We supply steering servos to a large maker of 1/16 scale radio-controlled cars, who asks us for a lower price every year.
We need a small three-wire steering servo that plugs straight into the receiver.

1. Volume is 300,000 a year. It is a cheap product, so cost comes first once the ratings below are met.
2. At 6 V it must give 0.30 N·m at stall and turn 60° in 0.10 s running free. It must hold 0.65 kg on a 15 mm arm without a time limit.
3. Pulses of 1 to 2 ms at 50 Hz command ±45°. If it overruns, it must stop before it loses its position feedback.
4. The receiver gives 4.8 to 6.0 V. Steady current at stall may reach 1 A, and 2 A for a moment on reversal.
5. The body must fit a space of 31 × 14.5 mm in plan, with a slot for the lead at one end. Allow at most 22 mm below the mounting ears and 38 mm from base to shaft end. Mass is at most 19 g with the lead.
6. The ears rest on the chassis and take two 2 to 2.5 mm screws with washers, on 34.5 mm centres. The output shaft points up, on the line between the screws, 6 to 8 mm from its middle toward the lead.
7. The customer's arms have a 46-tooth bore for a 5.9 mm spline, and a 2 mm self-tapping centre screw. They need at least 3.5 mm of exposed shaft.
8. The plug fits three 0.64 mm square pins at 2.54 mm pitch.
9. Cars run in damp air up to 50 °C and in coarse dust, but not in water. The car's linkage has a sprung saver against knocks.
10. We are a plastics moulder with a small gear-cutting shop. Our finest hob is module 0.3, moulded diameters commonly hold 0.1 mm, and assembly is by hand.

The designer's answer:

**What the ratings ask of the motor**

Running free, 60° in 0.10 s is 600°/s, or 10.5 rad/s. With 0.30 N·m at stall, the output's peak power is 0.30 × 10.5 / 4 = 0.79 W. Four plain gear meshes at about 92% each pass 72%, so the motor must give about 1.1 W.

A brushed N20 motor with 2.6 mN·m at stall and 17,500 rpm gives 0.0026 × 1,833 / 4 = 1.19 W. It draws 0.90 A at stall, inside the 1 A limit. It measures 12 mm across, 10 mm over its flats and 15 mm long. Wound for 16,500 rpm it would draw 0.85 A, but turn the output at only 585 to 595°/s, or 0.101 to 0.103 s per 60°.

The ratio follows: 17,500 rpm down to about 105 rpm, or 166:1. Torque is then 2.6 mN·m × 166 × 0.72 = 0.31 N·m, and about 0.30 after the voltage drop in lead and bridge.

**Fitting 166:1 into a narrow case**

Three meshes would save a gear. In a 14.5 mm body with 1 mm walls and 0.2 mm running gaps, a wheel can be about 12.1 mm over its tips. At module 0.3, with a negative profile shift, that is 39 teeth. Three meshes with 7-tooth pinions could then reach (39/7)³ = 173:1, but would put 51 N on module 0.3 teeth at the output. A fourth mesh allows module 0.5 there, at 60 N. For the same face, 51 / 0.3 against 60 / 0.5 makes the root stress of three meshes 1.4 times as high. So there are four meshes: 7:34, 9:34, 8:29 and 8:20.

Five axes in a row would need 26.1 mm of centre distances plus the end wheels, which is too long for 31 mm. Instead gears one and three share a middle pin, and gear two turns on an outer pin above the motor. From the middle pin, the motor stands at 6.15 mm, the outer pin at 6.475 mm on the same side, and the output at 7.0 mm on the other. The output therefore lands 7 mm from the middle of the ears.

**Teeth that carry a stall**

The last mesh carries 0.30 N·m / 5 mm = 60 N, so it gets module 0.5 and a 3.9 mm face. The earlier faces are 2.3, 1.1 and 0.8 mm, as the torque falls. The roots are fully rounded.

With one tooth carrying everything, I estimate 60 to 75 MPa at the roots of the last two meshes, and 100 to 115 MPa at the notch. That is too much for acetal. The output gear and gear two are glass-filled PBT, and gear three between them is 50% glass-filled PPA. Gear one is fast and its pinion carries only 8 N, so it is acetal, which keeps its size in damp air. The motor pinion is brass, hobbed and pressed on.

**Holding the shafts without ball bearings**

The output gear runs in a 6.06 mm bore in the top cover and on a 3 mm spigot below. The 64 N tooth force lies between them. A 20 N pull on the 15 mm arm lies above both. In the worst directions the spigot takes 47 + 12 = 59 N and the upper bore 17 + 32 = 49 N.

Running the gear directly on the potentiometer's shaft would save the spigot. That shaft is 1.2 mm across, and 59 N at 6.75 mm above the deck would give 398 N·mm / 0.17 mm³, over 2,000 MPa. So a gusseted pedestal carries the spigot, and the potentiometer's shaft passes through it and only senses the angle.

The middle pin sees 60 N from the output and 26 N from gear two. Fixed only in the deck, it would see 564 N·mm, or 3,300 MPa at 1.2 mm diameter. A socket in the top cover holds its other end and brings this down to about 700 MPa, which hardened bearing steel bears. The 0.9 mm outer pin is held the same way.

**Three shells round one deck**

Motor and potentiometer go in from below and gears from above, so the middle case is open at both ends with a deck across it. A bridge on the deck roofs the motor pinion and carries the outer pin. A top cover with the ears and a bottom cover close it.

All three are moulded in glass-filled nylon with 1 mm walls and 0.5° of draft. At 300,000 a year the moulds pay, and they form ribs, seats and bosses at no added labour. Lips locate the seams; the upper lips have only 0.02 mm of play, because they line up bearings in two shells. Four bought 1.4 × 23 mm screws run from the base into the top cover.

Each ear has a 4.2 mm hole, open to its tip through a slot. It leaves 0.85 mm all round a 2.5 mm screw, which a 6 mm washer covers.

**Bearing fits finer than common moulding**

The gears have 0.03 mm of play on their pins. Common moulding, at 0.1 mm, would jam them or spoil the mesh. The bores of these three gears, the pin seats and sockets, the spigot, the motor's bore and the cover bore therefore come off ground core pins and inserts, sized after the first shots. The output gear's bore and journal and the upper lips need this too, but have no bands in the model yet. That costs a round of mould correction and no labour per piece.

**Feedback, stops and electronics**

A bought 5 kΩ potentiometer with 220° of track sits under the output, its flatted shaft keyed into the gear. A tab on the gear meets stops in the top cover at ±90°, so the 180° of travel stays on the track.

The 0.8 mm board lies under the potentiometer, beside the motor. It carries a controller and a MOSFET bridge, with dead time between the two switches of a leg. The potentiometer's legs solder straight into it, and two short wires reach the motor.

**The lead**

Three 1.15 mm cores lie flat and pass a soft grommet, squeezed in a notch at the lower seam. They turn up with a 3.5 mm radius into the board. The plug is a bought keyed housing with crimped sockets.

**Building it by hand**

1. Press the pinion onto the motor shaft, and the two pins into the deck and its bridge.
2. Press motor and potentiometer in from below, between the moulded crush ribs that grip them.
3. With grommet and plug already on the lead, solder lead and motor wires to the board, then fit it and solder the potentiometer's legs.
4. Lay in the grommet and fit the bottom cover. Its post now backs the potentiometer.
5. Drop in gears one, two and three. Centre the potentiometer and press on the output gear.
6. Grease the teeth, fit the top cover and drive four screws.

For service, the same four screws release both covers. The output gear pulls off the potentiometer's shaft, and then the other gears lift out.

**Check against the brief**

- Volume: the processes suit 300,000 a year; assembly hours are still to be worked out. Price: not costed; to be done before release.
- Stall torque: to be tested; 0.30 N·m at 6 V by calculation, with no margin, and about a tenth less with the winding at 50 °C. It needs a stronger motor. At 4.8 V it is about 0.24 N·m.
- Speed: to be tested; 620 to 631°/s by calculation, or 0.095 to 0.097 s per 60°. At the lower figure only 3% is left for gear drag and the spread between motors, so that motor must be faster too.
- Holding 0.65 kg: this asks 0.096 N·m, a third of stall. The motor then makes about 0.29² × 6.7 = 0.6 W of heat; to be tested at 50 °C.
- Command of ±45°: to be tested with the firmware. Stops: ±90° on a 220° track leaves 20° at each end; whether the tab bears a hit at full speed is to be worked out, then tested.
- Supply: 4.8 to 6.0 V. Current isn't shown to hold: 0.90 A at stall (limit 1 A) and about 1.8 A on reversal (2 A) leave a tenth for a stronger motor and its spread. If none fits, the buyer must be asked.
- Body: met, 28.9 × 13 mm with the grommet (limit 31 × 14.5), 19.2 mm below the ears (22), 33.7 mm to the shaft end (38).
- Mass: met by estimate, 17 g of 19: motor 5.5, case 5.2, lead and plug 2.5, screws and pins 1.4, gears 1.4, potentiometer and board 1.0.
- Mounting, shaft position, spline, arm screw and plug: met; 34.5 mm centres, shaft at 7 mm (6 to 8), 46 teeth on 5.9 mm, 1.6 mm pilot for the 2 mm screw, plug pitch 2.54 mm; 4 mm of shaft is exposed (3.5).
- Damp, heat and dust: to be tested. There are lips at the seams and a grommet round the lead, but no other seals.

The weak spots come from my own trade-offs, and stay open. At the notch, gear three sees about 104 MPa, and bearing play can add up to a tenth, which makes 114 MPa. Damp glass-filled nylon bears only about 110 MPa, so gear three is moulded in 50% glass-filled PPA, which stays well above that in damp and at 50 °C but needs a dearer resin and a hotter mould. Its strength at stall is still to be tested, and so is that of the other gears. At 50 °C PBT bears only about 105 MPa, and acetal about 50, against 65 at gear one's notch. These three gears need stronger grades or wider faces before release. For knocks the train relies on the linkage's saver. Backlash and plain bearings leave about 2° of free play at the output at drawn sizes, and about 3° in the middle of the tolerance bands. The fine bearing fits depend on mould correction. Nothing but motor current and friction holds the arm, so it is released when power goes.

design.py (build123d, millimetres) builds the pieces and their assembly, and ends with product, the parts list, where each made piece names the folder of its shop programs. Its other words: bodies: what moves as one, the first standing still; joins: how the copies of a body hold; joints: a tree, each at 0 in the pose drawn; stops: copies that meet at the end of a range; couples: gears, screws, belts and cables; cables: drawn only; order: each copy with the way it comes from, and how far; show: about six seconds of the product at work; yearly: how many are made in a year; spec: the ratings, loads, sizes and flows of such a product; drives: what moves each axis; tools: tool points with their payload; tolerances: datums, sizes and fits that matter, by piece. Part 1 of 2:

FILE: design.py
"""Three-wire steering servo, 17 g class: 4.8 to 6 V, 0.3 N m at stall, 0.10 s per 60 degrees."""
from collections import namedtuple
from functools import cache
from math import acos, copysign, cos, pi, radians, sin, tan

from build123d import *


# The servo's own frame: x along the case, z up the output shaft, z = 0 at the seam under the ears.

# Case
LENGTH, WIDTH, CORNER_R, EDGE_R = 28, 13, 0.5, 0.3
BOTTOM_H, MIDDLE_H = 6, 13.2
BASE = -MIDDLE_H - BOTTOM_H
WALL, DRAFT, RIB, ROOT_R, LEAD_IN = 1.0, 0.5, 0.8, 0.3, 0.3
LIP_W, LIP_H, LIP_PLAY, LIP_CHAMFER = 1.3, 0.6, 0.1, 0.15  # lips locate the shells at both seams
TOP_LIP_PLAY = 0.02  # the upper lips line the top cover's bearings up with the deck's
SIDE_LIP_X, SIDE_LIP_L, END_LIP_L, CORNER_LIP_Y, LEAD_LIP_X = 6.5, 6, 4, 2.9, -10.2
FLAT_SEAT_H, SEAT_H, CRUSH, CRUSH_W = 7, 3, 0.05, 0.2  # crush ribs grip motor, potentiometer and its shaft
FLOOR_RIB_H, POST_T, POST_W = 1.5, 1.2, 2.2  # posts of the bottom cover back the board and the potentiometer

# Case screws, self-tapping, in the four recesses of the base
SCREW_X, SCREW_Y, RECESS, RECESS_DEPTH = 12.3, 4.8, 3.3, 1.1
SCREW_D, SCREW_L, SCREW_HEAD_D, SCREW_HEAD_H, SCREW_CROSS = 1.4, 23, 2.7, 1.1, (1.5, 0.35, 0.7)
SCREW_POINT_L, SCREW_POINT_D = 1.1, 0.3
SCREW_CLEAR, SCREW_PILOT, PILOT_DEPTH, SCREW_BOSS_R = 1.7, 1.15, 5.45, 1.65
BOSS_L, BOSS_W = LENGTH - 2 * (SCREW_X - SCREW_BOSS_R), WIDTH - 2 * (SCREW_Y - SCREW_BOSS_R)  # a screw boss is a quarter of this

# Top cover
EAR_SPAN, EAR_T, EAR_R, EAR_EDGE_R = 40, 1.8, 0.8, 0.2
EAR_PITCH, EAR_HOLE, EAR_SLOT = 34.5, 4.2, 1.8
HIGH_STEP, LOW_STEP, STEP_CHAMFER = 10.4, 7.5, 0.8
SLOPE_X, SLOPE_END = 4.5, 5.2
PAD_W, PAD_X, PAD_FOOT_X = 11.4, 12, 13.2
LABEL_X, LABEL_W, LABEL_DEPTH, LABEL_R = 4.3, 10.4, 0.2, 0.6
DIMPLE_X, DIMPLE_D, DIMPLE_DEPTH = 7.9, 1.8, 0.3
TOWER_D, RING_D, RING_H, NUB_D, NUB_H = 8, 8.4, 0.1, 2.4, 0.4
TOP = HIGH_STEP + RING_H
ROOF, LOW_ROOF = TOP - WALL, LOW_STEP - LABEL_DEPTH - WALL

# Gear train: four meshes of 20 degree involute teeth, 166:1
# The flank runs from the tip radius down to the foot radius, and a full round joins it to the next tooth.
# The shifts share the root stress of each mesh between pinion and wheel by what their materials bear.
Teeth = namedtuple("Teeth", "module count shift tip foot")
PRESSURE_ANGLE, BACKLASH = 20, 0.05  # each gear's backlash, in modules
PINION_0, WHEEL_1 = Teeth(0.3, 7, 0.5, 1.46, 0.97), Teeth(0.3, 34, -0.55, 5.25, 4.82)
PINION_1, WHEEL_2 = Teeth(0.3, 9, 0.55, 1.78, 1.28), Teeth(0.3, 34, -0.5, 5.26, 4.82)
PINION_2, WHEEL_3 = Teeth(0.35, 8, 0.15, 1.82, 1.32), Teeth(0.35, 29, -0.15, 5.26, 4.8)
PINION_3, WHEEL_4 = Teeth(0.5, 8, 0.15, 2.6, 1.88), Teeth(0.5, 20, -0.15, 5.26, 4.63)
MOTOR_X = WHEEL_1.module * (PINION_0.count + WHEEL_1.count) / 2  # the middle pin stands at x = 0
OUTER_X = WHEEL_3.module * (PINION_2.count + WHEEL_3.count) / 2  # the second mesh is shifted out to the same centres
OUTPUT_X = -WHEEL_4.module * (PINION_3.count + WHEEL_4.count) / 2
FACE_1, FACE_2, FACE_3, FACE_4 = 0.8, 1.1, 2.3, 3.9
GAP, STACK_GAP, END_PLAY = 0.2, 0.3, 0.05  # the stack gap lies where the end plays of three gears add up
RUN_PLAY, SOCKET_PLAY, SEAT_PLAY = 0.03, 0.01, 0.1  # on the diameter; bearings come off ground core pins, sized after the first shots
HUB_1_D, CUP_D, CUP = 6.4, 2.9, 0.4  # gears one and two sit over the bosses of their pins
GATES, GATE_R, OUTPUT_GATE_R, GATE_WELL_D, GATE_WELL_DEPTH = 3, 2.3, 3, 1.2, 0.3  # the stubs of the pin gates lie sunk in wells

# Levels in the gear chamber
DECK = -1.0
UNDER_DECK = DECK - WALL
LEVEL_1 = DECK  # the deck is sunk by one gap under gear one
BRIDGE_UNDER = LEVEL_1 + FACE_1 + GAP + END_PLAY
BRIDGE_TOP = BRIDGE_UNDER + RIB
LEVEL_2 = BRIDGE_TOP + GAP
LEVEL_3 = LEVEL_2 + FACE_2 + STACK_GAP
LEVEL_4 = LEVEL_3 + FACE_3 + GAP
THRUST = LEVEL_4 + FACE_4 + END_PLAY

# Gear pins
MIDDLE_PIN_D, MIDDLE_PIN_L, OUTER_PIN_D, OUTER_PIN_L, PIN_CHAMFER = 1.2, 11.7, 0.9, 5.6, 0.1
PIN_BOSS_D, SOCKET_D, PIN_FLOOR, PIN_LEAD_IN, PIN_PRESS = 2.6, 2.8, 0.4, 0.15, 0.01
MIDDLE_PIN_Z, OUTER_PIN_Z = UNDER_DECK + PIN_FLOOR, BRIDGE_UNDER + PIN_FLOOR

# Output: the fine 46T servo spline of 17 g steering servos, 5.9 mm over its V teeth, with the pilot for a 2 mm self-tapping arm screw
SPLINE_D, SPLINE_END, SPLINE_EDGE_R = 5.9, 14.5, 0.6
SPLINE_TEETH, SPLINE_ROOT_D, SPLINE_LAND = 46, 5.45, 0.04
ARM_MOUTH, ARM_MOUTH_DEPTH = 2.4, 0.4
ARM_PILOT, ARM_PILOT_DEPTH = 1.6, 5
JOURNAL_D, JOURNAL_PLAY = 6, 0.06  # upper bearing, in the top cover
SPIGOT_D, SPIGOT_PLAY, SPIGOT_L = 3, 0.04, 1.6  # lower bearing and thrust face, which take most of the tooth force
PEDESTAL_D, GUSSET_R, GUSSET_TOP_R = 3.1, 5.2, 2.4  # the spigot's pedestal on the deck
KEY_Z, KEY_END = LEVEL_4 + SPIGOT_L, 8.7
TRAVEL, TAB_ANGLE, TAB_R, TAB_H = 90, 38, 5.1, 0.55  # stop tab, three teeth wide
THRUST_R, STOP_R, STOP_ANGLE = 4.0, 6.6, 14  # thrust rib and the stops at its ends

# Bands (under, over) on the moulded diameters that set the meshes
PIN_BAND, SEAT_BAND, SPIGOT_BAND, BEARING_BAND = (-0.025, 0.04), (-0.035, 0.03), (-0.04, 0.03), (-0.04, 0.04)

# Motor, size N20, and its pinion
MOTOR_D, MOTOR_FLATS, MOTOR_L, MOTOR_CAP = 12, 10, 15, 1.5
MOTOR_NOSE_D, MOTOR_NOSE_H, MOTOR_SHAFT_D, MOTOR_SHAFT_L = 4, 0.7, 1.0, 1.9
MOTOR_TAG, MOTOR_TAG_Y, MOTOR_RIB_PITCH = (1.2, 0.2, 0.9), 3.5, 4
MOTOR_REAR, UNIT_PLAY = UNDER_DECK - MOTOR_L, 0.05  # end play of the shafts inside motor and potentiometer, and the play in the latter's bush
PINION_L, PINION_PRESS = 1.1, 0.015
PINION_BORE = MOTOR_SHAFT_D - PINION_PRESS
PINION_Z = UNDER_DECK + MOTOR_SHAFT_L - PINION_L

# Potentiometer, servo type
POT_W, POT_R, POT_H, POT_RIB_PITCH = 8.5, 2, 4.5, 4
POT_SHAFT_D, POT_SHAFT_FLAT, POT_SHAFT_L = 1.2, 0.9, 10.5
POT_LEG_D, POT_LEG_L, POT_LEG_PITCH, POT_LEG_Y = 0.5, 3.8, 1.8, 3.2

# Control board
BOARD_X0, BOARD_X1, BOARD_W, BOARD_T, BOARD_R = -12.7, -0.3, 10.6, 0.8, 0.5
BOARD_Z = -9.6  # between its ledges and the bottom cover's posts, one bend of the lead above the lower seam
BOARD_HOLE, LEAD_HOLE_X, LEAD_HOLE_PITCH = 0.7, -8.9, 1.5
MOTOR_HOLES = [(-1.35, -0.75), (-5.45, -3.3)]

# Lead, its grommet in the lower seam, and its plug: 2.54 mm servo plug with a key rib, for 0.64 mm square pins
CORE_D, LEAD_BEND_R = 1.15, 3.5
MOTOR_WIRE_D, MOTOR_WIRE_RISE_X = 0.7, 1  # the wires rise in one bend from the motor's edge
NOTCH_W, NOTCH_H, NOTCH_R, SQUEEZE = 4.8, 2.5, 0.6, 0.1  # the shells squeeze the grommet's neck onto the lead
FLANGE_W, FLANGE_H, FLANGE_R, OUTER_FLANGE_T, INNER_FLANGE_T = 6.2, 4, 0.8, 0.9, 0.6
PLUG_L, PLUG_W, PLUG_T, PLUG_PITCH = 13, 7.9, 2.6, 2.54
PLUG_CHAMFER, PLUG_CHAMFER_L, PLUG_KEY, PLUG_KEY_T, PLUG_STOP_L = 0.35, 9, 0.9, 0.8, 1.6
PLUG_MOUTH, PLUG_ENTRY, PLUG_NOSE = 1.9, 1.0, 0.8
EJECTOR_Y, EJECTOR_D, EJECTOR_DEPTH = 9.6, 1.0, 0.05
PLUG_CAVITY, LATCH_W, LATCH_L, LATCH_BARB, LATCH_PLAY = 1.7, 1.0, 3.5, 0.35, 0.1
CONTACT_W, CONTACT_L, CONTACT_BOX_L, CONTACT_T, CRIMP_D, CRIMP_L = 1.6, 11, 5, 0.2, 1.5, 3

PLUG_AT, PLUG_HEADING, PLUG_ROLL = (-32.9, -14.8), 11, 38
COIL_R, COIL_Z, COIL_HEADING, COIL_START = 3.7, 4.35, 40, 40
COIL_AXIS = [(-38.1, 12.2), (-36.4, 14.0), (-34.3, 15.2), (-31.2, 16.9), (-28.7, 19.2), (-26.2, 21.5), (-24.5, 23.8), (-23.3, 25.5)]  # at each half turn
COIL_ENTRY, COIL_EXIT, COIL_STEP = 60, 3 * 360 + 180, 60
LEAD_JOIN, LEAD_DROP, LEAD_SWING_R, LEAD_SWING = (-38.3, 8, 1.9), (-19.6, 19, 7.5), 3.8, 60

ON_BASE = (Align.CENTER, Align.CENTER, Align.MIN)
HANGING = (Align.CENTER, Align.CENTER, Align.MAX)
CORNERS = [(sx * LENGTH / 2, sy * WIDTH / 2) for sx in (1, -1) for sy in (1, -1)]
SCREWS = [(sx * SCREW_X, sy * SCREW_Y) for sx in (1, -1) for sy in (1, -1)]
POT_LEGS = [(OUTPUT_X + k * POT_LEG_PITCH, POT_LEG_Y) for k in (-1, 0, 1)]
LEAD_HOLES = [(LEAD_HOLE_X, k * LEAD_HOLE_PITCH) for k in (-1, 0, 1)]  # signal, supply, ground
LIP_X, LIP_Y = (size / 2 - WALL - LIP_W / 2 + GAP for size in (LENGTH, WIDTH))
LEDGES = [(OUTPUT_X + sx * POT_RIB_PITCH / 2, sy * LIP_Y) for sx in (1, -1) for sy in (1, -1)]


def level(z):
    return Plane.XY.offset(z)


def from_below(x, y, z):
    """Where a hole enters a face that looks down."""
    return Location((x, y, z), (180, 0, 0))


@cache
def gear_outline(teeth, heading=0, gap=False):
    """Involute toothing with full round roots; a tooth, or a gap, faces the heading. Under the base circle the flank is radial."""
    pitch_r = teeth.module * teeth.count / 2
    base_r = pitch_r * cos(radians(PRESSURE_ANGLE))
    thickness = pi / 2 + 2 * teeth.shift * tan(radians(PRESSURE_ANGLE)) - BACKLASH
    step = 2 * pi / teeth.count

    def involute(r):
        return tan(acos(base_r / r)) - acos(base_r / r)

    def at(r, angle):
        return r * cos(angle), r * sin(angle)

    start_r = max(base_r, teeth.foot)
    radii = [start_r + (teeth.tip - start_r) * share for share in (0, 0.04, 0.16, 0.36, 0.64, 1)]
    flank = [(r, thickness / teeth.count + involute(pitch_r) - involute(r)) for r in radii]
    foot_angle = flank[0][1]
    rising = [at(r, -half) for r, half in flank]
    falling = [at(r, half) for r, half in reversed(flank)]
    inward = at(-1, foot_angle - acos(base_r / start_r))
    with BuildLine() as tooth:
        Spline(rising)
        ThreePointArc(rising[-1], at(teeth.tip, 0), falling[0])
        Spline(falling)
        if teeth.foot < base_r:
            Line(at(teeth.foot, -foot_angle), rising[0])
            Line(falling[-1], at(teeth.foot, foot_angle))
        TangentArc(at(teeth.foot, foot_angle), at(teeth.foot, step - foot_angle), tangent=inward)
    with BuildSketch() as outline:
        make_face([edge.rotate(Axis.Z, heading + (k + gap / 2) * 360 / teeth.count) for k in range(teeth.count) for edge in tooth.edges()])
    return outline.sketch


def sector(radius, angle, heading=0):
    with BuildSketch() as wedge:
        with BuildLine():
            rim = CenterArc((0, 0), radius, heading - angle / 2, angle)
            Polyline(rim @ 1, (0, 0), rim @ 0)
        make_face()
    return wedge.sketch


def drafted_block(length, width, radius, root, tip):
    """Has its full size at z = root, and narrows by the draft toward z = tip."""
    with BuildPart() as block:
        with BuildSketch(level(root)):
            if radius:
                RectangleRounded(length, width, radius)
            else:
                Rectangle(length, width)
        extrude(amount=tip - root)
        draft(block.faces().filter_by(Axis.Z, reverse=True), Plane((0, 0, root), z_dir=(0, 0, tip - root)), DRAFT)
    return block.part


def drafted_pin(diameter, root, tip):
    with BuildPart() as pin:
        with BuildSketch(Plane.XZ):
            Polygon((0, root), (diameter / 2, root), (diameter / 2 - abs(tip - root) * tan(radians(DRAFT)), tip), (0, tip), align=None)
        revolve(axis=Axis.Z)
    return pin.part


def room(mouth, floor, wall=WALL):
    """Inside of a shell from its mouth to its floor, round the four screw bosses."""
    boss = drafted_block(BOSS_L, BOSS_W, SCREW_BOSS_R, floor, mouth)
    with BuildPart() as inside:
        add(drafted_block(LENGTH - 2 * wall, WIDTH - 2 * wall, 0, mouth, floor))
        with Locations(*CORNERS):
            add(boss, mode=Mode.SUBTRACT)
        fillet(inside.edges().group_by(Axis.Z)[0 if floor < mouth else -1], ROOT_R)
    return inside.part


def lips(blocks, floor, rim, play=LIP_PLAY):
    """Blocks (x, y, length, width) that stand against a shell's wall and reach past its rim into the next shell."""
    with BuildPart() as lip:
        for x, y, length, width in blocks:
            with Locations((x, y)):
                add(drafted_block(length, width, 0, floor, rim + LIP_H))
        with BuildSketch(level(rim)):
            Rectangle(LENGTH, WIDTH)
            Rectangle(LENGTH - 2 * (WALL + play), WIDTH - 2 * (WALL + play), mode=Mode.SUBTRACT)
            with Locations(*CORNERS):
                Rectangle(BOSS_L + 2 * LIP_PLAY, BOSS_W + 2 * LIP_PLAY)
        extrude(amount=LIP_H, mode=Mode.SUBTRACT)
        chamfer(lip.edges().group_by(Axis.Z)[-1], LIP_CHAMFER)
    return lip.part


def crush_rib(reach, depth, height):
    """Hangs under the deck and grips a face at x = reach with its narrow nose; its lower end is a lead-in."""
    nose = reach - CRUSH
    with BuildPart() as rib:
        with BuildSketch(Plane.XZ):
            Polygon((nose, 0), (nose, LEAD_IN - height), (reach + LEAD_IN, -height - LEAD_IN), (reach + depth, -height - LEAD_IN), (reach + depth, 0), align=None)
        extrude(amount=RIB / 2, both=True)
        with BuildSketch():
            with Locations((nose, RIB / 2), (nose, -RIB / 2)):
                RegularPolygon((RIB - CRUSH_W) / 2, 4)
        extrude(amount=-height - LEAD_IN, mode=Mode.SUBTRACT)
    return rib.part


def lead_notch(seam):
    """Half of it lies in each of the two lower shells"""
    with BuildPart() as notch:
        with BuildSketch(Plane.YZ.offset(-LENGTH / 2)):
            with Locations((0, seam)):
                RectangleRounded(NOTCH_W, NOTCH_H, NOTCH_R)
        extrude(amount=WALL + GAP, both=True)
    return notch.part


def screw_pilot():
    """From z = 0 up: a lead-in, the hole in which the screw forms its thread, and room for its point."""
    with BuildPart() as pilot:
        with BuildSketch(Plane.XZ):
            Polygon((0, 0), (SCREW_CLEAR / 2, 0), (SCREW_PILOT / 2, LEAD_IN), (SCREW_PILOT / 2, PILOT_DEPTH - SCREW_POINT_L), (SCREW_POINT_D / 2, PILOT_DEPTH), (0, PILOT_DEPTH), align=None)
        revolve(axis=Axis.Z)
    return pilot.part


def cover_block():
    """The top cover with its steps, pad and boss, before it is hollowed."""
    with BuildPart() as block:
        with BuildSketch():
            Rectangle(LENGTH, WIDTH)
        extrude(amount=HIGH_STEP, taper=DRAFT)
        with BuildSketch(Plane.XZ):  # low step and its sloping flanks
            Polygon((0, LOW_STEP), (SLOPE_X, LOW_STEP), (LENGTH / 2, SLOPE_END), (LENGTH / 2, TOP), (0, TOP), align=None)
        extrude(amount=WIDTH, both=True, mode=Mode.SUBTRACT)
        chamfer(block.edges().group_by(Axis.Z)[-1], STEP_CHAMFER)
        fillet([edge for edge in block.edges() if abs(edge.center().X) > SLOPE_X and abs(edge.center().Y) > SCREW_Y and abs(edge.tangent_at().Z) > 0.9], EDGE_R)
        with BuildSketch(Plane.XZ):  # pad with its bevel
            Polygon((SLOPE_X, LOW_STEP), (SLOPE_X, EAR_T), (PAD_FOOT_X, EAR_T), (PAD_FOOT_X, SLOPE_END), (PAD_X, LOW_STEP), align=None)
        extrude(amount=PAD_W / 2, both=True)
        with BuildSketch(Plane.XZ):  # round boss
            Polygon((0, EAR_T), (TOWER_D / 2, EAR_T), (TOWER_D / 2, TOP - STEP_CHAMFER), (TOWER_D / 2 - STEP_CHAMFER, TOP), (0, TOP), align=None)
        revolve(axis=Axis.Z)
        with Locations((OUTPUT_X, 0, HIGH_STEP)):
            Cylinder(RING_D / 2, RING_H, align=ON_BASE)
        with BuildSketch(Plane.XZ):  # domed nub
            with BuildLine():
                dome = TangentArc((0, TOP + NUB_H), (NUB_D / 2, TOP), tangent=(1, 0))
                Polyline(dome @ 1, (0, TOP), dome @ 0)
            make_face()
        revolve(axis=Axis.Z)
    return block.part


def gear_chamber():
    """Inside of the top cover, which follows its steps one wall further in"""
    with BuildPart() as chamber:
        add(room(0, ROOF))
        with BuildSketch(Plane.XZ):
            Polygon((-WALL, LOW_ROOF), (SLOPE_X, LOW_ROOF), (LENGTH / 2, SLOPE_END - WALL), (LENGTH / 2, TOP), (-WALL, TOP), align=None)
        extrude(amount=WIDTH, both=True, mode=Mode.SUBTRACT)
        with BuildSketch(Plane.XZ):
            Polygon((SLOPE_X, LOW_ROOF), (SLOPE_X, EAR_T), (PAD_FOOT_X - WALL, EAR_T), (PAD_FOOT_X - WALL, SLOPE_END - WALL), (PAD_X - WALL, LOW_ROOF), align=None)
        extrude(amount=SCREW_Y - SCREW_BOSS_R - GAP, both=True)
        with BuildSketch(level(LEVEL_4)):
            Circle(TOWER_D / 2 - WALL)
        extrude(amount=ROOF - LEVEL_4, taper=DRAFT)
    return chamber.part


def make_top_cover():
    with BuildPart() as cover:
        with BuildSketch():  # ears
            RectangleRounded(EAR_SPAN, WIDTH, EAR_R)
        extrude(amount=EAR_T, taper=DRAFT)
        fillet(cover.edges().group_by(Axis.Z)[-1], EAR_EDGE_R)
        with BuildSketch():
            with GridLocations(EAR_PITCH, 0, 2, 1):
                Circle(EAR_HOLE / 2)
            with GridLocations(EAR_SPAN, 0, 2, 1):
                Rectangle(EAR_SPAN - EAR_PITCH, EAR_SLOT)
            with GridLocations(EAR_SPAN, EAR_SLOT, 2, 2):  # mouths of the slots
                RegularPolygon(EDGE_R, 4)
        extrude(amount=EAR_T, mode=Mode.SUBTRACT)
        add(cover_block())
        with BuildSketch(level(LOW_STEP)):  # label recess
            with Locations((LABEL_X, 0)):
                RectangleRounded(LENGTH / 2, LABEL_W, LABEL_R, align=(Align.MIN, Align.CENTER))
        extrude(amount=-LABEL_DEPTH, mode=Mode.SUBTRACT)
        with Locations((DIMPLE_X, 0, LOW_STEP - LABEL_DEPTH)):
            Cone(DIMPLE_D / 2 - DIMPLE_DEPTH, DIMPLE_D / 2, DIMPLE_DEPTH, align=HANGING, mode=Mode.SUBTRACT)
        add(gear_chamber(), mode=Mode.SUBTRACT)
        rib_angle = 360 - 2 * TRAVEL - TAB_ANGLE
        with BuildSketch(level(THRUST)):  # thrust rib
            with Locations((OUTPUT_X, 0)):
                add(sector(THRUST_R, rib_angle))
        extrude(amount=ROOF - THRUST)
        with BuildSketch(level(ROOF)):  # its ends run out to the walls as stops, clear of the teeth
            with Locations((OUTPUT_X, 0)):
                add([sector(STOP_R, STOP_ANGLE, side * (rib_angle - STOP_ANGLE) / 2) for side in (1, -1)])
        extrude(amount=THRUST + END_PLAY - ROOF)
        for x, foot, roof, pin_d, pin_end in (  # pin sockets
            (0, THRUST, ROOF, MIDDLE_PIN_D, MIDDLE_PIN_Z + MIDDLE_PIN_L),
            (OUTER_X, LEVEL_4 + END_PLAY, LOW_ROOF, OUTER_PIN_D, OUTER_PIN_Z + OUTER_PIN_L),
        ):
            with Locations((x, 0, foot)):
                Cylinder(SOCKET_D / 2, roof - foot, align=ON_BASE)
            with Locations(from_below(x, 0, foot)):
                CounterSinkHole((pin_d + SOCKET_PLAY) / 2, pin_d / 2 + PIN_LEAD_IN, pin_end + PIN_CHAMFER - foot, 90)
        with Locations((OUTPUT_X, 0, TOP)):
            Hole((JOURNAL_D + JOURNAL_PLAY) / 2, TOP - LEVEL_4)
        with Locations(*SCREWS):
            add(screw_pilot(), mode=Mode.SUBTRACT)
        with Locations(*[(x, y) for x, y in SCREWS if x < 0]):  # the tall bosses are cored up to the roof
            add(drafted_pin(SCREW_PILOT, PILOT_DEPTH - SCREW_POINT_L, ROOF - ROOT_R), mode=Mode.SUBTRACT)
    return cover.part


def bridge():
    """Roofs the motor pinion and carries the outer pin; open toward gear one"""
    with BuildPart() as arch:
        with Locations((MOTOR_X, 0, DECK)):
            Cylinder(MOTOR_NOSE_D / 2 + WALL, BRIDGE_TOP - DECK, align=ON_BASE)
        with Locations((OUTER_X, 0, BRIDGE_TOP)):
            Cylinder(PIN_BOSS_D / 2, GAP + CUP - END_PLAY, align=ON_BASE)
        Cylinder(WHEEL_1.tip + GAP, MIDDLE_H, mode=Mode.SUBTRACT)
    return arch.part


def pedestal():
    """Carries the output gear on its spigot and end face, so that the potentiometer's shaft only passes through"""
    shoulder = LEVEL_4 - GAP
    with BuildPart() as stand:
        add(drafted_block(WALL, WIDTH, 0, DECK, shoulder))  # gussets to both sides and to the end wall
        with Locations((-GUSSET_R / 2, 0)):
            add(drafted_block(GUSSET_R, WALL, 0, DECK, shoulder))
        with BuildSketch(Plane.XZ):  # they rise from the lips
            Polygon((0, DECK), (GUSSET_R, DECK), (GUSSET_R, LIP_H), (GUSSET_TOP_R, shoulder), (0, shoulder), align=None)
        revolve(axis=Axis.Z, mode=Mode.INTERSECT)
        with BuildSketch(Plane.XZ):
            Polygon((0, DECK), (PEDESTAL_D / 2, DECK), (SPIGOT_D / 2, shoulder), (SPIGOT_D / 2, KEY_Z - RUN_PLAY), (0, KEY_Z - RUN_PLAY), align=None)
        revolve(axis=Axis.Z)
        chamfer(stand.edges().group_by(Axis.Z)[-1], PIN_CHAMFER)
    return stand.part


def make_middle_case():
    upper_wall = WALL + round(MIDDLE_H * tan(radians(DRAFT)), 1)
    side_lips = [(sx * SIDE_LIP_X, sy * LIP_Y, SIDE_LIP_L, LIP_W) for sx in (1, -1) for sy in (1, -1)]
    end_lips = [(sx * LIP_X, 0, LIP_W, END_LIP_L) for sx in (1, -1)]
    with BuildPart() as case:
        add(drafted_block(LENGTH, WIDTH, CORNER_R, -MIDDLE_H, 0))
        add(room(-MIDDLE_H, UNDER_DECK), mode=Mode.SUBTRACT)
        add(room(0, DECK, upper_wall), mode=Mode.SUBTRACT)
        add(lips(side_lips + end_lips, DECK, 0, TOP_LIP_PLAY))
        with Locations((0, 0, DECK - GAP)):  # well for gear one, which widens up to the rim, and the boss of the middle pin
            Cone(WHEEL_1.tip + PIN_LEAD_IN, WIDTH / 2 - WALL, GAP - DECK, align=ON_BASE, mode=Mode.SUBTRACT)
            Cylinder(PIN_BOSS_D / 2, GAP + CUP - END_PLAY, align=ON_BASE)
        add(bridge())
        with Locations((OUTPUT_X, 0)):
            add(pedestal())
        add(lead_notch(-MIDDLE_H), mode=Mode.SUBTRACT)
        with Locations(*LEDGES):  # ledges for the board
            add(drafted_block(POST_T, LIP_W, 0, UNDER_DECK, BOARD_Z + BOARD_T))
        side_ribs = [Location((side * MOTOR_RIB_PITCH / 2, 0), turn) for side in (1, -1) for turn in (90, 270)]
        with Locations((MOTOR_X, 0, UNDER_DECK)):
            with Locations(*side_ribs):
                add(crush_rib(MOTOR_FLATS / 2, WALL, FLAT_SEAT_H))
            with PolarLocations(0, 2):
                add(crush_rib(MOTOR_D / 2, WALL + GAP, SEAT_H))
        with Locations((OUTPUT_X, 0, UNDER_DECK)):
            with Locations(*side_ribs):
                add(crush_rib(POT_W / 2, WALL, SEAT_H))
            with PolarLocations(0, 2):
                add(crush_rib(POT_W / 2, 2 * WALL, SEAT_H))
        with Locations(from_below(MOTOR_X, 0, UNDER_DECK)):
            CounterSinkHole((MOTOR_NOSE_D + SOCKET_PLAY) / 2, MOTOR_NOSE_D / 2 + PIN_LEAD_IN, BRIDGE_UNDER - UNDER_DECK, 90)
        with Locations(from_below(OUTPUT_X, 0, UNDER_DECK)):  # the deck guides the potentiometer's shaft more closely than its own bush does
            CounterSinkHole((POT_SHAFT_D + RUN_PLAY) / 2, POT_SHAFT_D / 2 + LEAD_IN, -UNDER_DECK, 90)
        with Locations((OUTPUT_X, 0)):  # above that it stands free
            add(drafted_pin(POT_SHAFT_D + GAP, KEY_Z, 0), mode=Mode.SUBTRACT)
        for x, gear_z, pin_d, pin_z in ((0, LEVEL_1, MIDDLE_PIN_D, MIDDLE_PIN_Z), (OUTER_X, LEVEL_2, OUTER_PIN_D, OUTER_PIN_Z)):  # pin seats
            seat = gear_z + CUP - END_PLAY
            with Locations((x, 0, seat)):
                CounterSinkHole((pin_d - PIN_PRESS) / 2, pin_d / 2 + PIN_CHAMFER, seat - pin_z, 90)
        with Locations(*SCREWS):  # screw holes, cored from both ends
            add([drafted_pin(SCREW_CLEAR, rim, -MIDDLE_H / 2) for rim in (0, -MIDDLE_H)], mode=Mode.SUBTRACT)
    return case.part


def make_bottom_cover():
    seat_h = MOTOR_REAR - GAP - BASE - WALL
    corner_lips = [(x, side * y, LIP_W, LIP_W) for x, y in ((LIP_X, CORNER_LIP_Y), (LEAD_LIP_X, LIP_Y)) for side in (1, -1)]
    with BuildPart() as cover:
        add(drafted_block(LENGTH, WIDTH, CORNER_R, BOTTOM_H, 0))
        fillet(cover.edges().group_by(Axis.Z)[0], EDGE_R)
        add(room(BOTTOM_H, WALL), mode=Mode.SUBTRACT)
        with BuildSketch(level(WALL)):  # the floor steps up over the recesses, and stays below the motor's seat
            with Locations(*CORNERS):
                RectangleRounded(2 * (RECESS + RIB), 2 * (RECESS + RIB), SCREW_HEAD_D / 2 + RIB)
            Rectangle(LENGTH - WALL, WIDTH - WALL, mode=Mode.INTERSECT)
        extrude(amount=RECESS_DEPTH + RIB - WALL)
        add(lips(corner_lips, WALL, BOTTOM_H))
        with BuildSketch():
            with Locations(*CORNERS):
                RectangleRounded(2 * RECESS, 2 * RECESS, SCREW_HEAD_D / 2)
        extrude(amount=RECESS_DEPTH, mode=Mode.SUBTRACT)
        with Locations(*LEDGES):  # posts behind the board, which step in from the wall at the rim; from here on
            add(drafted_block(POST_T, LIP_W, 0, WALL, BOTTOM_H))
        with Locations(*[(x, y - copysign(GAP, y)) for x, y in LEDGES]):
            add(drafted_block(POST_T, LIP_W, 0, WALL, BOARD_Z - END_PLAY - BASE))
        with Locations((OUTPUT_X, 0)):  # a post through the board holds the potentiometer against the deck
            add(drafted_block(POST_T, POST_W, ROOT_R, WALL, UNDER_DECK - POT_H - BASE))
            add(drafted_block(POT_RIB_PITCH, RIB, 0, WALL, WALL + FLOOR_RIB_H))
        with Locations(*[(OUTPUT_X + side * POT_RIB_PITCH / 2, 0) for side in (1, -1)]):  # ribs tie the board's posts across the floor
            add(drafted_block(RIB, WIDTH - WALL, 0, WALL, WALL + FLOOR_RIB_H))
        with Locations((MOTOR_X, 0, WALL)):  # seat that steadies the motor's rear bearing, and stops the motor if it slips
            Cylinder(MOTOR_NOSE_D / 2 + LIP_PLAY + RIB, seat_h, align=ON_BASE)
            Cylinder(MOTOR_NOSE_D / 2 + LIP_PLAY, seat_h, align=ON_BASE, mode=Mode.SUBTRACT)
        chamfer(cover.edges(Select.LAST).filter_by(GeomType.CIRCLE).sort_by(Axis.Z)[-1], GAP)
        add(lead_notch(BOTTOM_H), mode=Mode.SUBTRACT)
        with Locations(*SCREWS):
            add(drafted_pin(SCREW_CLEAR, BOTTOM_H, RECESS_DEPTH), mode=Mode.SUBTRACT)
    return cover.part


def make_lead_grommet():
    """Slides onto the lead and sits in the notch by its two flanges; x = 0 is the outside of the case"""
    with BuildPart() as grommet:
        with BuildSketch(Plane.YZ):
            RectangleRounded(FLANGE_W, FLANGE_H, FLANGE_R)
        extrude(amount=-OUTER_FLANGE_T)
        fillet(grommet.edges().group_by(Axis.X)[0], EDGE_R)
        with BuildSketch(Plane.YZ):
            RectangleRounded(NOTCH_W + 2 * SQUEEZE, NOTCH_H + 2 * SQUEEZE, NOTCH_R + SQUEEZE)
        extrude(amount=WALL)
        with BuildSketch(Plane.YZ.offset(WALL)):
            RectangleRounded(FLANGE_W - 2 * GAP, FLANGE_H - 2 * GAP, FLANGE_R)
        extrude(amount=INNER_FLANGE_T)
        with BuildSketch(Plane.YZ):
            SlotOverall(3 * CORE_D, CORE_D)
        extrude(amount=WALL + INNER_FLANGE_T, both=True, mode=Mode.SUBTRACT)
        fillet(grommet.faces().sort_by(Axis.X)[0].inner_wires()[0].edges(), EDGE_R)  # the mouth over which the lead flexes
    return grommet.part


def compound_gear(wheel, face, pinion, height, pin_d, cup=0, hub=0, pinion_gap=False):
    """A wheel with its pinion on top, bored to run on its pin"""
    with BuildPart() as gear:
        with BuildSketch():
            add(gear_outline(wheel, gap=True))
        extrude(amount=face)
        if hub:
            Cylinder(HUB_1_D / 2, hub, align=ON_BASE)
        with BuildSketch(level(hub or face)):
            add(gear_outline(pinion, gap=pinion_gap))
        extrude(amount=height - (hub or face))
        if cup:
            Cylinder(CUP_D / 2, cup, align=ON_BASE, mode=Mode.SUBTRACT)
        with PolarLocations(GATE_R, GATES):
            Cylinder(GATE_WELL_D / 2, GATE_WELL_DEPTH, align=ON_BASE, mode=Mode.SUBTRACT)
        with Locations(from_below(0, 0, cup)):
            CounterSinkHole((pin_d + RUN_PLAY) / 2, pin_d / 2 + PIN_CHAMFER, height, 90)
    return gear.part


def make_gear_one():
    return compound_gear(WHEEL_1, FACE_1, PINION_1, LEVEL_3 - END_PLAY - LEVEL_1, MIDDLE_PIN_D, cup=CUP, hub=LEVEL_2 - STACK_GAP - LEVEL_1)


def make_gear_two():
    return compound_gear(WHEEL_2, FACE_2, PINION_2, LEVEL_4 - LEVEL_2, OUTER_PIN_D, cup=CUP)


def make_gear_three():
    return compound_gear(WHEEL_3, FACE_3, PINION_3, LEVEL_4 + FACE_4 - LEVEL_3, MIDDLE_PIN_D, pinion_gap=True)


def make_output_gear():
    shoulder, end = TOP - LEVEL_4, SPLINE_END - LEVEL_4
    groove_w = pi * SPLINE_D / SPLINE_TEETH - SPLINE_LAND
    with BuildPart() as gear:
        Cylinder(SPLINE_D / 2, end, align=ON_BASE)
        fillet(gear.edges().group_by(Axis.Z)[-1], SPLINE_EDGE_R)
        with BuildSketch(level(shoulder)):  # V grooves of the spline
            with PolarLocations(0, SPLINE_TEETH):
                Polygon((SPLINE_ROOT_D / 2, -SPLINE_LAND / 2), (SPLINE_D / 2, -groove_w / 2), (SPLINE_D / 2, groove_w / 2), (SPLINE_ROOT_D / 2, SPLINE_LAND / 2), align=None)
        extrude(amount=end - shoulder, mode=Mode.SUBTRACT)
        with Locations((0, 0, end)):
            CounterBoreHole(ARM_PILOT / 2, ARM_MOUTH / 2, ARM_MOUTH_DEPTH, ARM_PILOT_DEPTH)
        with BuildSketch():
            Circle(JOURNAL_D / 2)
            Circle(ARM_MOUTH / 2, mode=Mode.SUBTRACT)
        extrude(amount=shoulder)
        with BuildSketch():
            add(gear_outline(WHEEL_4))
        extrude(amount=FACE_4)
        with BuildSketch():  # stop tab, on a solid sector where the wheel never meshes
            add(sector(TAB_R, TAB_ANGLE, 180))
            Circle(ARM_MOUTH / 2, mode=Mode.SUBTRACT)
        extrude(amount=FACE_4 + TAB_H)
        with PolarLocations(OUTPUT_GATE_R, GATES):
            Cylinder(GATE_WELL_D / 2, GATE_WELL_DEPTH, align=ON_BASE, mode=Mode.SUBTRACT)
        with Locations(from_below(0, 0, 0)):  # runs on the pedestal's spigot, and its floor is the thrust face
            CounterSinkHole((SPIGOT_D + SPIGOT_PLAY) / 2, SPIGOT_D / 2 + PIN_LEAD_IN, SPIGOT_L, 90)
        with BuildSketch(level(SPIGOT_L)):  # keyed bore: two crush ribs on the flat and one opposite take all play out
            add(d_section(SEAT_PLAY))
            flat, root = POT_SHAFT_FLAT - POT_SHAFT_D / 2, CRUSH_W - CRUSH
            with Locations((flat + root, POT_SHAFT_D / 4), (flat + root, -POT_SHAFT_D / 4), (-POT_SHAFT_D / 2 - root, 0)):
                RegularPolygon(CRUSH_W, 4, mode=Mode.SUBTRACT)
        extrude(amount=KEY_END - KEY_Z, mode=Mode.SUBTRACT)
    return gear.part


def d_section(play=0):
    """The potentiometer's flatted shaft, or the bore round it."""
    with BuildSketch() as section_:
        Circle((POT_SHAFT_D + play) / 2)
        with Locations((POT_SHAFT_FLAT - POT_SHAFT_D / 2 + play / 2, 0)):
            Rectangle(POT_SHAFT_D, 2 * POT_SHAFT_D, align=(Align.MIN, Align.CENTER), mode=Mode.SUBTRACT)
    return section_.sketch


def make_motor_pinion():
    with BuildPart() as pinion:
        with BuildSketch():
            add(gear_outline(PINION_0))
        extrude(amount=PINION_L)
        with Locations(from_below(0, 0, 0)):
            CounterSinkHole(PINION_BORE / 2, PINION_BORE / 2 + PIN_CHAMFER, PINION_L, 90)
    return pinion.part


def gear_pin(diameter, length):
    with BuildPart() as pin:
        Cylinder(diameter / 2, length, align=ON_BASE)
        chamfer(pin.edges().filter_by(GeomType.CIRCLE), PIN_CHAMFER)
    return pin.part


def make_middle_pin():
    return gear_pin(MIDDLE_PIN_D, MIDDLE_PIN_L)


def make_outer_pin():
    return gear_pin(OUTER_PIN_D, OUTER_PIN_L)


def board_outline():
    with BuildSketch() as outline:
        with Locations((BOARD_X0, 0)):
            Rectangle(BOARD_X1 - BOARD_X0, BOARD_W, align=(Align.MIN, Align.CENTER))
        with Locations((-LENGTH / 2, WIDTH / 2), (-LENGTH / 2, -WIDTH / 2)):  # clears two screw bosses
            RectangleRounded(BOSS_L + 2 * GAP, BOSS_W + 2 * GAP, SCREW_BOSS_R + GAP, mode=Mode.SUBTRACT)
        fillet([corner for corner in outline.vertices() if abs(corner.Y) > SCREW_Y + GAP or abs(corner.X) > SCREW_X + GAP], BOARD_R / 2)
        with Locations((OUTPUT_X, 0)):  # for the potentiometer's post
            RectangleRounded(POST_T + 2 * GAP, POST_W + 2 * GAP, BOARD_R, mode=Mode.SUBTRACT)
    return outline.sketch


def make_control_board():
    with BuildPart() as board:
        with BuildSketch():
            add(board_outline())
            with Locations(*POT_LEGS, *LEAD_HOLES, *MOTOR_HOLES):
                Circle(BOARD_HOLE / 2, mode=Mode.SUBTRACT)
        extrude(amount=BOARD_T)
    return board.part


def motor_section():
    with BuildSketch() as section_:
        Circle(MOTOR_D / 2)
        Rectangle(MOTOR_D + 1, MOTOR_FLATS, mode=Mode.INTERSECT)
    return section_.sketch


def make_motor_can():
    with BuildPart() as can:
        with BuildSketch():
            add(motor_section())
        extrude(amount=MOTOR_CAP - MOTOR_L)
        fillet(can.edges().group_by(Axis.Z)[-1], EDGE_R)
        Cylinder(MOTOR_NOSE_D / 2, MOTOR_NOSE_H, align=ON_BASE)
        Hole((MOTOR_SHAFT_D + RUN_PLAY) / 2)
    return can.part


def make_motor_cap():
    with BuildPart() as cap:
        with BuildSketch():
            add(motor_section())
        extrude(amount=MOTOR_CAP)
        Cylinder(MOTOR_NOSE_D / 2, MOTOR_NOSE_H, align=HANGING)
        with Locations((0, 0, MOTOR_CAP)):
            Hole((MOTOR_SHAFT_D + RUN_PLAY) / 2, MOTOR_CAP)
        with GridLocations(0, 2 * MOTOR_TAG_Y, 1, 2):  # solder tags
            Box(*MOTOR_TAG, align=HANGING)
    return cap.part


def make_motor_shaft():
    with BuildPart() as shaft:
        with Locations((0, 0, MOTOR_SHAFT_L)):
            Cylinder(MOTOR_SHAFT_D / 2, MOTOR_SHAFT_L + MOTOR_L - UNIT_PLAY, align=HANGING)
        chamfer(shaft.edges().filter_by(GeomType.CIRCLE), PIN_CHAMFER)
    return shaft.part


def make_potentiometer():
    with BuildPart() as body:
        with BuildSketch():
            RectangleRounded(POT_W, POT_W, POT_R)
        extrude(amount=-POT_H)
        chamfer(body.edges().group_by(Axis.Z)[-1], LEAD_IN)
        Hole((POT_SHAFT_D + UNIT_PLAY) / 2, POT_H - WALL)
        with Locations(*[(x - OUTPUT_X, y, -POT_H) for x, y in POT_LEGS]):
            Cylinder(POT_LEG_D / 2, POT_LEG_L, align=HANGING)
    return body.part


def make_potentiometer_shaft():
    with BuildPart() as shaft:
        with BuildSketch(level(KEY_Z - LEAD_IN - UNDER_DECK)):
            Circle(POT_SHAFT_D / 2)
        extrude(amount=UNDER_DECK - KEY_Z + LEAD_IN - POT_H + WALL + UNIT_PLAY)
        with BuildSketch():
            add(d_section())
        extrude(amount=POT_SHAFT_L)
        chamfer(shaft.edges().group_by(Axis.Z)[-1], GAP)
    return shaft.part


def make_case_screw():
    """Pan-head self-tapping screw 1.4 x 23."""
    across, width, depth = SCREW_CROSS
    with BuildPart() as screw:
        Cylinder(SCREW_HEAD_D / 2, SCREW_HEAD_H, align=ON_BASE)
        fillet(screw.edges().group_by(Axis.Z)[-1], SCREW_HEAD_H / 2)
        Cylinder(SCREW_D / 2, SCREW_L - SCREW_POINT_L, align=HANGING)
        with Locations((0, 0, -SCREW_L)):
            Cone(SCREW_POINT_D / 2, SCREW_D / 2, SCREW_POINT_L, align=ON_BASE)
        with BuildSketch(level(SCREW_HEAD_H)):
            Rectangle(across, width)
            Rectangle(width, across)
        extrude(amount=-depth, mode=Mode.SUBTRACT)
    return screw.part


def make_plug_housing():
    """Its mouths lie at y = 0, and the lead leaves toward +y."""
    side, floor, box_end = PLUG_W / 2, -PLUG_T / 2, PLUG_NOSE + CONTACT_BOX_L + LATCH_PLAY
    ways = GridLocations(PLUG_PITCH, 0, 3, 1)
    with BuildPart() as plug:
        Box(PLUG_W, PLUG_L, PLUG_T, align=(Align.CENTER, Align.MIN, Align.CENTER))
        chamfer(plug.edges().filter_by(Axis.X).group_by(Axis.Y)[0].sort_by(Axis.Z)[-1], GAP)
        for x, length in ((side, PLUG_CHAMFER_L), (-side, PLUG_L)):  # bevels along the upper edges
            with BuildSketch(Plane.XZ):
                with Locations((x, PLUG_T / 2)):
                    RegularPolygon(PLUG_CHAMFER, 4)
            extrude(amount=-length, mode=Mode.SUBTRACT)
        with BuildSketch(level(floor)):  # key rib on the signal side
            Polygon((-side, 0), (-side - PLUG_KEY, PLUG_KEY), (-side - PLUG_KEY, PLUG_L), (-side, PLUG_L), align=None)
        extrude(amount=PLUG_KEY_T)
        with BuildSketch(Plane.YZ.offset(-side)):  # it rises to a stop at the rear
            Polygon((PLUG_L - PLUG_STOP_L, floor + PLUG_KEY_T), (PLUG_L, floor + PLUG_KEY_T), (PLUG_L, -floor - PLUG_CHAMFER), (PLUG_L - PLUG_CHAMFER, -floor - PLUG_CHAMFER), align=None)
        extrude(amount=-PLUG_KEY)
        with Locations((0, EJECTOR_Y, PLUG_T / 2)):
            Hole(EJECTOR_D / 2, EJECTOR_DEPTH)
        with BuildSketch(Plane.XZ):
            with ways:
                Rectangle(PLUG_MOUTH, PLUG_MOUTH)
        extrude(amount=(PLUG_ENTRY - PLUG_MOUTH) / 2, taper=45, mode=Mode.SUBTRACT)
        with BuildSketch(Plane.XZ):
            with ways:
                Rectangle(PLUG_ENTRY, PLUG_ENTRY)
        extrude(amount=-PLUG_NOSE, mode=Mode.SUBTRACT)
        with BuildSketch(Plane.XZ.offset(-PLUG_NOSE)):  # contact cavities; from here on
            with ways:
                Rectangle(PLUG_CAVITY, PLUG_CAVITY)
        extrude(amount=-PLUG_L, mode=Mode.SUBTRACT)
        with BuildSketch(level(floor)):  # windows that free three latch fingers
            with ways:
                with Locations((0, box_end - LATCH_L / 2)):
                    Rectangle(PLUG_CAVITY, LATCH_L * 3 / 2, align=(Align.CENTER, Align.MIN))
                with Locations((0, box_end)):
                    Rectangle(LATCH_W, LATCH_L, align=(Align.CENTER, Align.MIN), mode=Mode.SUBTRACT)
        extrude(amount=(PLUG_T - PLUG_CAVITY) / 2, mode=Mode.SUBTRACT)
        for k in (-1, 0, 1):  # barbs behind the contacts' boxes
            with BuildSketch(Plane.YZ.offset(k * PLUG_PITCH)):
                with Locations((box_end, -PLUG_CAVITY / 2)):
                    Polygon((0, 0), (LATCH_L / 2, 0), (0, LATCH_BARB), align=None)
            extrude(amount=LATCH_W / 2, both=True)
    return plug.part


def make_socket_contact():
    """Crimp socket: a box for the pin, an open neck for the latch, and the barrel round the core"""
    with BuildPart() as contact:
        with BuildSketch(Plane.XZ):
            RectangleRounded(CONTACT_W, CONTACT_W, CONTACT_T)
            Rectangle(CONTACT_W - 2 * CONTACT_T, CONTACT_W - 2 * CONTACT_T, mode=Mode.SUBTRACT)
        extrude(amount=-CONTACT_BOX_L)
        with Locations((0, CONTACT_BOX_L, CONTACT_W / 2)):
            Box(CONTACT_W / 2, CONTACT_L - CONTACT_BOX_L - CRIMP_L / 2, CONTACT_T, align=(Align.CENTER, Align.MIN, Align.MAX))
        with BuildSketch(Plane.XZ.offset(-CONTACT_L)):
            Circle(CRIMP_D / 2)
            Circle(CORE_D / 2, mode=Mode.SUBTRACT)
        extrude(amount=CRIMP_L)
    return contact.part


SERVO = Location((0, 0, WIDTH / 2), (90, 0, 0))
PLUG_Z = PLUG_W / 2 * sin(radians(PLUG_ROLL)) + PLUG_T / 2 * cos(radians(PLUG_ROLL))
PLUG = Pos(*PLUG_AT, PLUG_Z) * Rot(0, 0, PLUG_HEADING) * Rot(0, PLUG_ROLL, 0)
UP, DOWN = (0, -1, 0), (0, 1, 0)


def spot(x, y, z, frame=SERVO):
    return (frame * Pos(x, y, z)).position


def way(x, y, z, frame=SERVO):
    return (spot(x, y, z, frame) - frame.position).normalized()


def coil_point(angle):
    """The lead's middle core in the coils; the angle counts from a coil's lowest point."""
    turn, share = divmod((angle - COIL_START) / 180, 1)
    centre = Vector(*COIL_AXIS[int(turn)], COIL_Z) * (1 - share) + Vector(*COIL_AXIS[int(turn) + 1], COIL_Z) * share
    outward = Vector(0, sin(radians(angle)), -cos(radians(angle))).rotate(Axis.Z, COIL_HEADING)
    return centre + outward * COIL_R, outward


def lead_core(k):
    """Core k of the flat lead (-1 signal, 0 supply, 1 ground), from its contact to its hole in the board."""
    offset, mouth_x = k * CORE_D, -LENGTH / 2 - OUTER_FLANGE_T
    coils = range(COIL_ENTRY, COIL_EXIT + 1, COIL_STEP)
    path = [(spot(k * PLUG_PITCH, y, 0, PLUG), way(0, 1, 0, PLUG)) for y in (PLUG_NOSE + CONTACT_L - CRIMP_L, PLUG_L)]
    to_coils = (coil_point(COIL_ENTRY)[0] - spot(0, PLUG_L, 0, PLUG)).normalized()
    path.append((Vector(LEAD_JOIN) + Vector(offset, 0, 0).rotate(Axis.Z, COIL_HEADING / 2), to_coils))
    for angle in coils:
        point, outward = coil_point(angle)
        heading = (coil_point(angle + COIL_STEP / 4)[0] - coil_point(angle - COIL_STEP / 4)[0]).normalized()
        path.append((point + outward.cross(heading).normalized() * offset, heading))
    swing_x, swing_z = mouth_x - LEAD_SWING_R * sin(radians(LEAD_SWING)), -MIDDLE_H - LEAD_SWING_R * (1 - cos(radians(LEAD_SWING)))
    to_case = (spot(swing_x, 0, swing_z) - coil_point(COIL_EXIT)[0]).normalized()
    path.append((Vector(LEAD_DROP) + Vector(1, 0, 1).normalized().rotate(Axis.Z, COIL_HEADING) * offset, to_case))
    path.append((spot(swing_x, offset, swing_z), way(cos(radians(LEAD_SWING)), 0, sin(radians(LEAD_SWING)))))
    path += [(spot(x, offset, -MIDDLE_H), way(1, 0, 0)) for x in (mouth_x, LEAD_HOLE_X - LEAD_BEND_R)]
    path.append((spot(*LEAD_HOLES[k + 1], BOARD_Z), way(0, 0, 1)))
    return [["case", point, heading] for point, heading in path]


def motor_wire(tag_y, x, y):
    """From a motor tag along the floor, and up to its hole in the board."""
    z, bend = MOTOR_REAR - MOTOR_TAG[2] / 2, MOTOR_WIRE_RISE_X - x
    tag, foot = Vector(MOTOR_X - MOTOR_TAG[0] / 2, tag_y, z), Vector(x, y, z)
    along = (foot - tag).normalized()
    path = [(tag, along), (foot - along * bend, along), ((x, y, z + bend), (0, 0, 1)), ((x, y, BOARD_Z), (0, 0, 1))]
    return [["case", spot(*point), way(*heading)] for point, heading in path]


def gauged(x, z, diameter, band):
    """A bore or spigot on the case's centre line, with the band that its diameter keeps to."""
    return {"at": [x + diameter / 2, 0, z], "size": band}

if __name__ == "__main__":
    screw, contact = make_case_screw(), make_socket_contact()
    assembly = Compound(children=[
        SERVO * make_middle_case(),  # Middle case-1
        SERVO * make_top_cover(),  # Top cover-1
        SERVO * Pos(0, 0, BASE) * make_bottom_cover(),  # Bottom cover-1
        *[SERVO * from_below(x, y, BASE + RECESS_DEPTH) * screw for x, y in SCREWS],  # Case screw
        SERVO * Pos(0, 0, MIDDLE_PIN_Z) * make_middle_pin(),  # Middle pin-1
        SERVO * Pos(OUTER_X, 0, OUTER_PIN_Z) * make_outer_pin(),  # Outer pin-1
        SERVO * Pos(MOTOR_X, 0, UNDER_DECK) * make_motor_can(),  # Motor can-1
        SERVO * Pos(MOTOR_X, 0, MOTOR_REAR) * make_motor_cap(),  # Motor cap-1
        SERVO * Pos(MOTOR_X, 0, UNDER_DECK) * make_motor_shaft(),  # Motor shaft-1
        SERVO * Pos(MOTOR_X, 0, PINION_Z) * Rot(0, 0, 180) * make_motor_pinion(),  # Motor pinion-1
        SERVO * Pos(0, 0, LEVEL_1) * make_gear_one(),  # Gear one-1
        SERVO * Pos(OUTER_X, 0, LEVEL_2) * Rot(0, 0, 180) * make_gear_two(),  # Gear two-1
        SERVO * Pos(0, 0, LEVEL_3) * make_gear_three(),  # Gear three-1
        SERVO * Pos(OUTPUT_X, 0, LEVEL_4) * make_output_gear(),  # Output gear-1
        SERVO * Pos(OUTPUT_X, 0, UNDER_DECK) * make_potentiometer(),  # Potentiometer-1
        SERVO * Pos(OUTPUT_X, 0, UNDER_DECK) * make_potentiometer_shaft(),  # Potentiometer shaft-1
        SERVO * Pos(0, 0, BOARD_Z) * make_control_board(),  # Control board-1
        SERVO * Pos(-LENGTH / 2, 0, -MIDDLE_H) * make_lead_grommet(),  # Lead grommet-1
        PLUG * make_plug_housing(),  # Plug housing-1
        *[PLUG * Pos(k * PLUG_PITCH, PLUG_NOSE, 0) * contact for k in (-1, 0, 1)],  # Socket contact
    ])

MOTOR = "brushed DC motor N20, 6 V, 17500 rpm, stall 2.6 mN m at 0.90 A, shaft 1 mm"
POTENTIOMETER = "servo potentiometer 5k linear, 8.5 mm, 220 degrees, D shaft 1.2"
SHELL = {"material": "PA6-GF30", "finish": "black plastic"}
MOTOR_PARTS = ["Motor can-1", "Motor cap-1", "Motor shaft-1"]
PINS = ["Middle pin-1", "Outer pin-1"]
CONTACTS = [f"Socket contact-{n}" for n in (1, 2, 3)]
MIDDLE_SEAT = gauged(0, MIDDLE_PIN_Z + WALL / 2, MIDDLE_PIN_D - PIN_PRESS, SEAT_BAND)
OUTER_SEAT = gauged(OUTER_X, OUTER_PIN_Z + WALL / 2, OUTER_PIN_D - PIN_PRESS, SEAT_BAND)
MIDDLE_SOCKET = gauged(0, THRUST + WALL / 2, MIDDLE_PIN_D + SOCKET_PLAY, PIN_BAND)
OUTER_SOCKET = gauged(OUTER_X, LEVEL_4 + WALL / 2, OUTER_PIN_D + SOCKET_PLAY, PIN_BAND)

product = {
    "name": "Three-wire steering servo, 17 g",
    "yearly": 300000,
    "pieces": {
        "Top cover": {"folder": "top_cover", **SHELL},
        "Middle case": {"folder": "middle_case", **SHELL},
        "Bottom cover": {"folder": "bottom_cover", **SHELL},
        "Lead grommet": {"folder": "lead_grommet", "material": "TPE", "finish": "black rubber"},
        # At stall, with one tooth carrying all, the last two meshes have 60 to 75 MPa at their roots, 100 to 115 with the notch.
        # That is too much for acetal, so these three gears are of natural glass-filled grades, and greased
        "Output gear": {"folder": "output_gear", "material": "PBT-GF30", "finish": "#eeeee4 plastic"},
        "Gear three": {"folder": "gear_three", "material": "PPA-GF50", "finish": "#e8e4d4 plastic"},  # keeps its strength in damp air, where nylon would fall short
        "Gear two": {"folder": "gear_two", "material": "PBT-GF30", "finish": "#eeeee4 plastic"},
        "Gear one": {"folder": "gear_one", "material": "acetal (POM)", "finish": "#e8e4d4 plastic"},  # keeps its size and strength in damp air
        "Motor pinion": {"folder": "motor_pinion", "material": "brass C360", "finish": "brass"},
        "Middle pin": {"folder": "middle_pin", "material": "bearing steel 100Cr6", "finish": "steel"},
        "Outer pin": {"folder": "outer_pin", "material": "bearing steel 100Cr6", "finish": "steel"},
        "Control board": {"folder": "control_board", "material": "FR4", "finish": "green"},
        "Case screw": {"bought": "TAPPING 1.4x23", "finish": "blackened steel"},
        "Motor can": {"bought": MOTOR, "material": "steel, nickel plated", "finish": "nickel", "grams": 5.1},
        "Motor cap": {"bought": MOTOR, "material": "PA6-GF30, brass tags", "finish": "dark grey plastic", "grams": 0.3},
        "Motor shaft": {"bought": MOTOR, "material": "steel", "finish": "steel", "grams": 0.1},
        "Potentiometer": {"bought": POTENTIOMETER, "material": "PBT-GF30, tinned brass legs", "finish": "#1f7a4d plastic", "grams": 0.7},
        "Potentiometer shaft": {"bought": POTENTIOMETER, "material": "brass", "finish": "brass", "grams": 0.13},
        "Plug housing": {"bought": "servo plug housing, 3 ways at 2.54 mm, keyed", "material": "PBT", "finish": "black plastic", "grams": 0.25},
        "Socket contact": {"bought": "crimp socket contact for 0.64 mm pins, 26 AWG, 3 A", "material": "phosphor bronze", "finish": "brass", "grams": 0.08},  # a spring tongue in the box presses on the pin
    },
    "bodies": {
        "case": ["Middle case-1"],
        "output": ["Output gear-1", "Potentiometer shaft-1"],
        "gear three": ["Gear three-1"],
        "gear two": ["Gear two-1"],
        "gear one": ["Gear one-1"],
        "rotor": ["Motor shaft-1", "Motor pinion-1"],
    },
    "joins": [
        *[[pin, "Middle case-1", "press"] for pin in PINS],  # down to the floor of its seat, and its socket in the top cover traps it
        ["Motor can-1", "Middle case-1", "press"],  # on crush ribs; its flats take the torque, and the bottom cover traps it
        ["Potentiometer-1", "Middle case-1", "press"],  # on crush ribs; its square body takes the torque, and the bottom cover's post backs it
        ["Motor pinion-1", "Motor shaft-1", "press"],
        ["Output gear-1", "Potentiometer shaft-1", "press"],  # on crush ribs; the flat takes the torque
        ["Potentiometer-1", "Control board-1", "solder"],
        *[[name, "Plug housing-1", "snap"] for name in CONTACTS],
    ],
    "tolerances": {
        # The pinion's broached bore stays tight on the thinnest h6 motor shaft
        "Motor pinion": {"features": [{"at": [0, 0, PINION_L / 2], "size": "H6"}]},
        # The bearings run free at one end of their bands, and keep the teeth in mesh at the other
        **{name: {"features": [{"at": [0, 0, 2 * CUP], "size": PIN_BAND}]} for name in ("Gear one", "Gear two", "Gear three")},
        # In both shells the centres count from the middle pin
        "Middle case": {"datums": [[LENGTH / 2 - WALL / 2, 0, 0], MIDDLE_SEAT["at"], OUTER_SEAT["at"]], "features": [
            MIDDLE_SEAT,
            OUTER_SEAT,
            gauged(MOTOR_X, UNDER_DECK + MOTOR_NOSE_H / 2, MOTOR_NOSE_D + SOCKET_PLAY, BEARING_BAND),
            gauged(OUTPUT_X, KEY_Z - SPIGOT_L / 2, SPIGOT_D, SPIGOT_BAND),
        ]},
        "Top cover": {"datums": [[LENGTH / 2, 0, 0], MIDDLE_SOCKET["at"], OUTER_SOCKET["at"]], "features": [
            MIDDLE_SOCKET,
            OUTER_SOCKET,
            gauged(OUTPUT_X, TOP - WALL / 2, JOURNAL_D + JOURNAL_PLAY, BEARING_BAND),
        ]},
    },
    "joints": [
        {"name": "output", "type": "hinge", "on": "case", "moves": "output", "at": spot(OUTPUT_X, 0, TOP), "axis": UP, "range": [-TRAVEL, TRAVEL]},
        {"name": "gear three", "type": "hinge", "on": "case", "moves": "gear three", "at": spot(0, 0, LEVEL_4), "axis": UP},
        {"name": "gear two", "type": "hinge", "on": "case", "moves": "gear two", "at": spot(OUTER_X, 0, LEVEL_3), "axis": UP},
        {"name": "gear one", "type": "hinge", "on": "case", "moves": "gear one", "at": spot(0, 0, LEVEL_2), "axis": UP},
        {"name": "rotor", "type": "hinge", "on": "case", "moves": "rotor", "at": spot(MOTOR_X, 0, UNDER_DECK), "axis": UP},
    ],
    "stops": [{"joint": "output", "at": end, "between": ["Output gear-1", "Top cover-1"]} for end in (-TRAVEL, TRAVEL)],
    "couples": [
        {"follows": "gear three", "drive": "output", "ratio": -WHEEL_4.count / PINION_3.count, "between": ["Gear three-1", "Output gear-1"]},
        {"follows": "gear two", "drive": "gear three", "ratio": -WHEEL_3.count / PINION_2.count, "between": ["Gear two-1", "Gear three-1"]},
        {"follows": "gear one", "drive": "gear two", "ratio": -WHEEL_2.count / PINION_1.count, "between": ["Gear one-1", "Gear two-1"]},
        {"follows": "rotor", "drive": "gear one", "ratio": -WHEEL_1.count / PINION_0.count, "between": ["Motor pinion-1", "Gear one-1"]},
    ],
    # At 6 V, less the drop in lead and bridge, the motor and four meshes of 92% give 0.30 N m at stall, and at least 620 degrees a second running free
    # With the rotor held, backlash and bearing play leave the output about 2 degrees
    "drives": [{"joint": "output", "by": ["Motor can-1", "Motor shaft-1"], "rated": 0.1, "peak": 0.3, "speed": 620, "brake": False}],
    "tools": [{"on": "Output gear-1", "at": spot(OUTPUT_X, 0, SPLINE_END), "payload_kg": 0.65}],
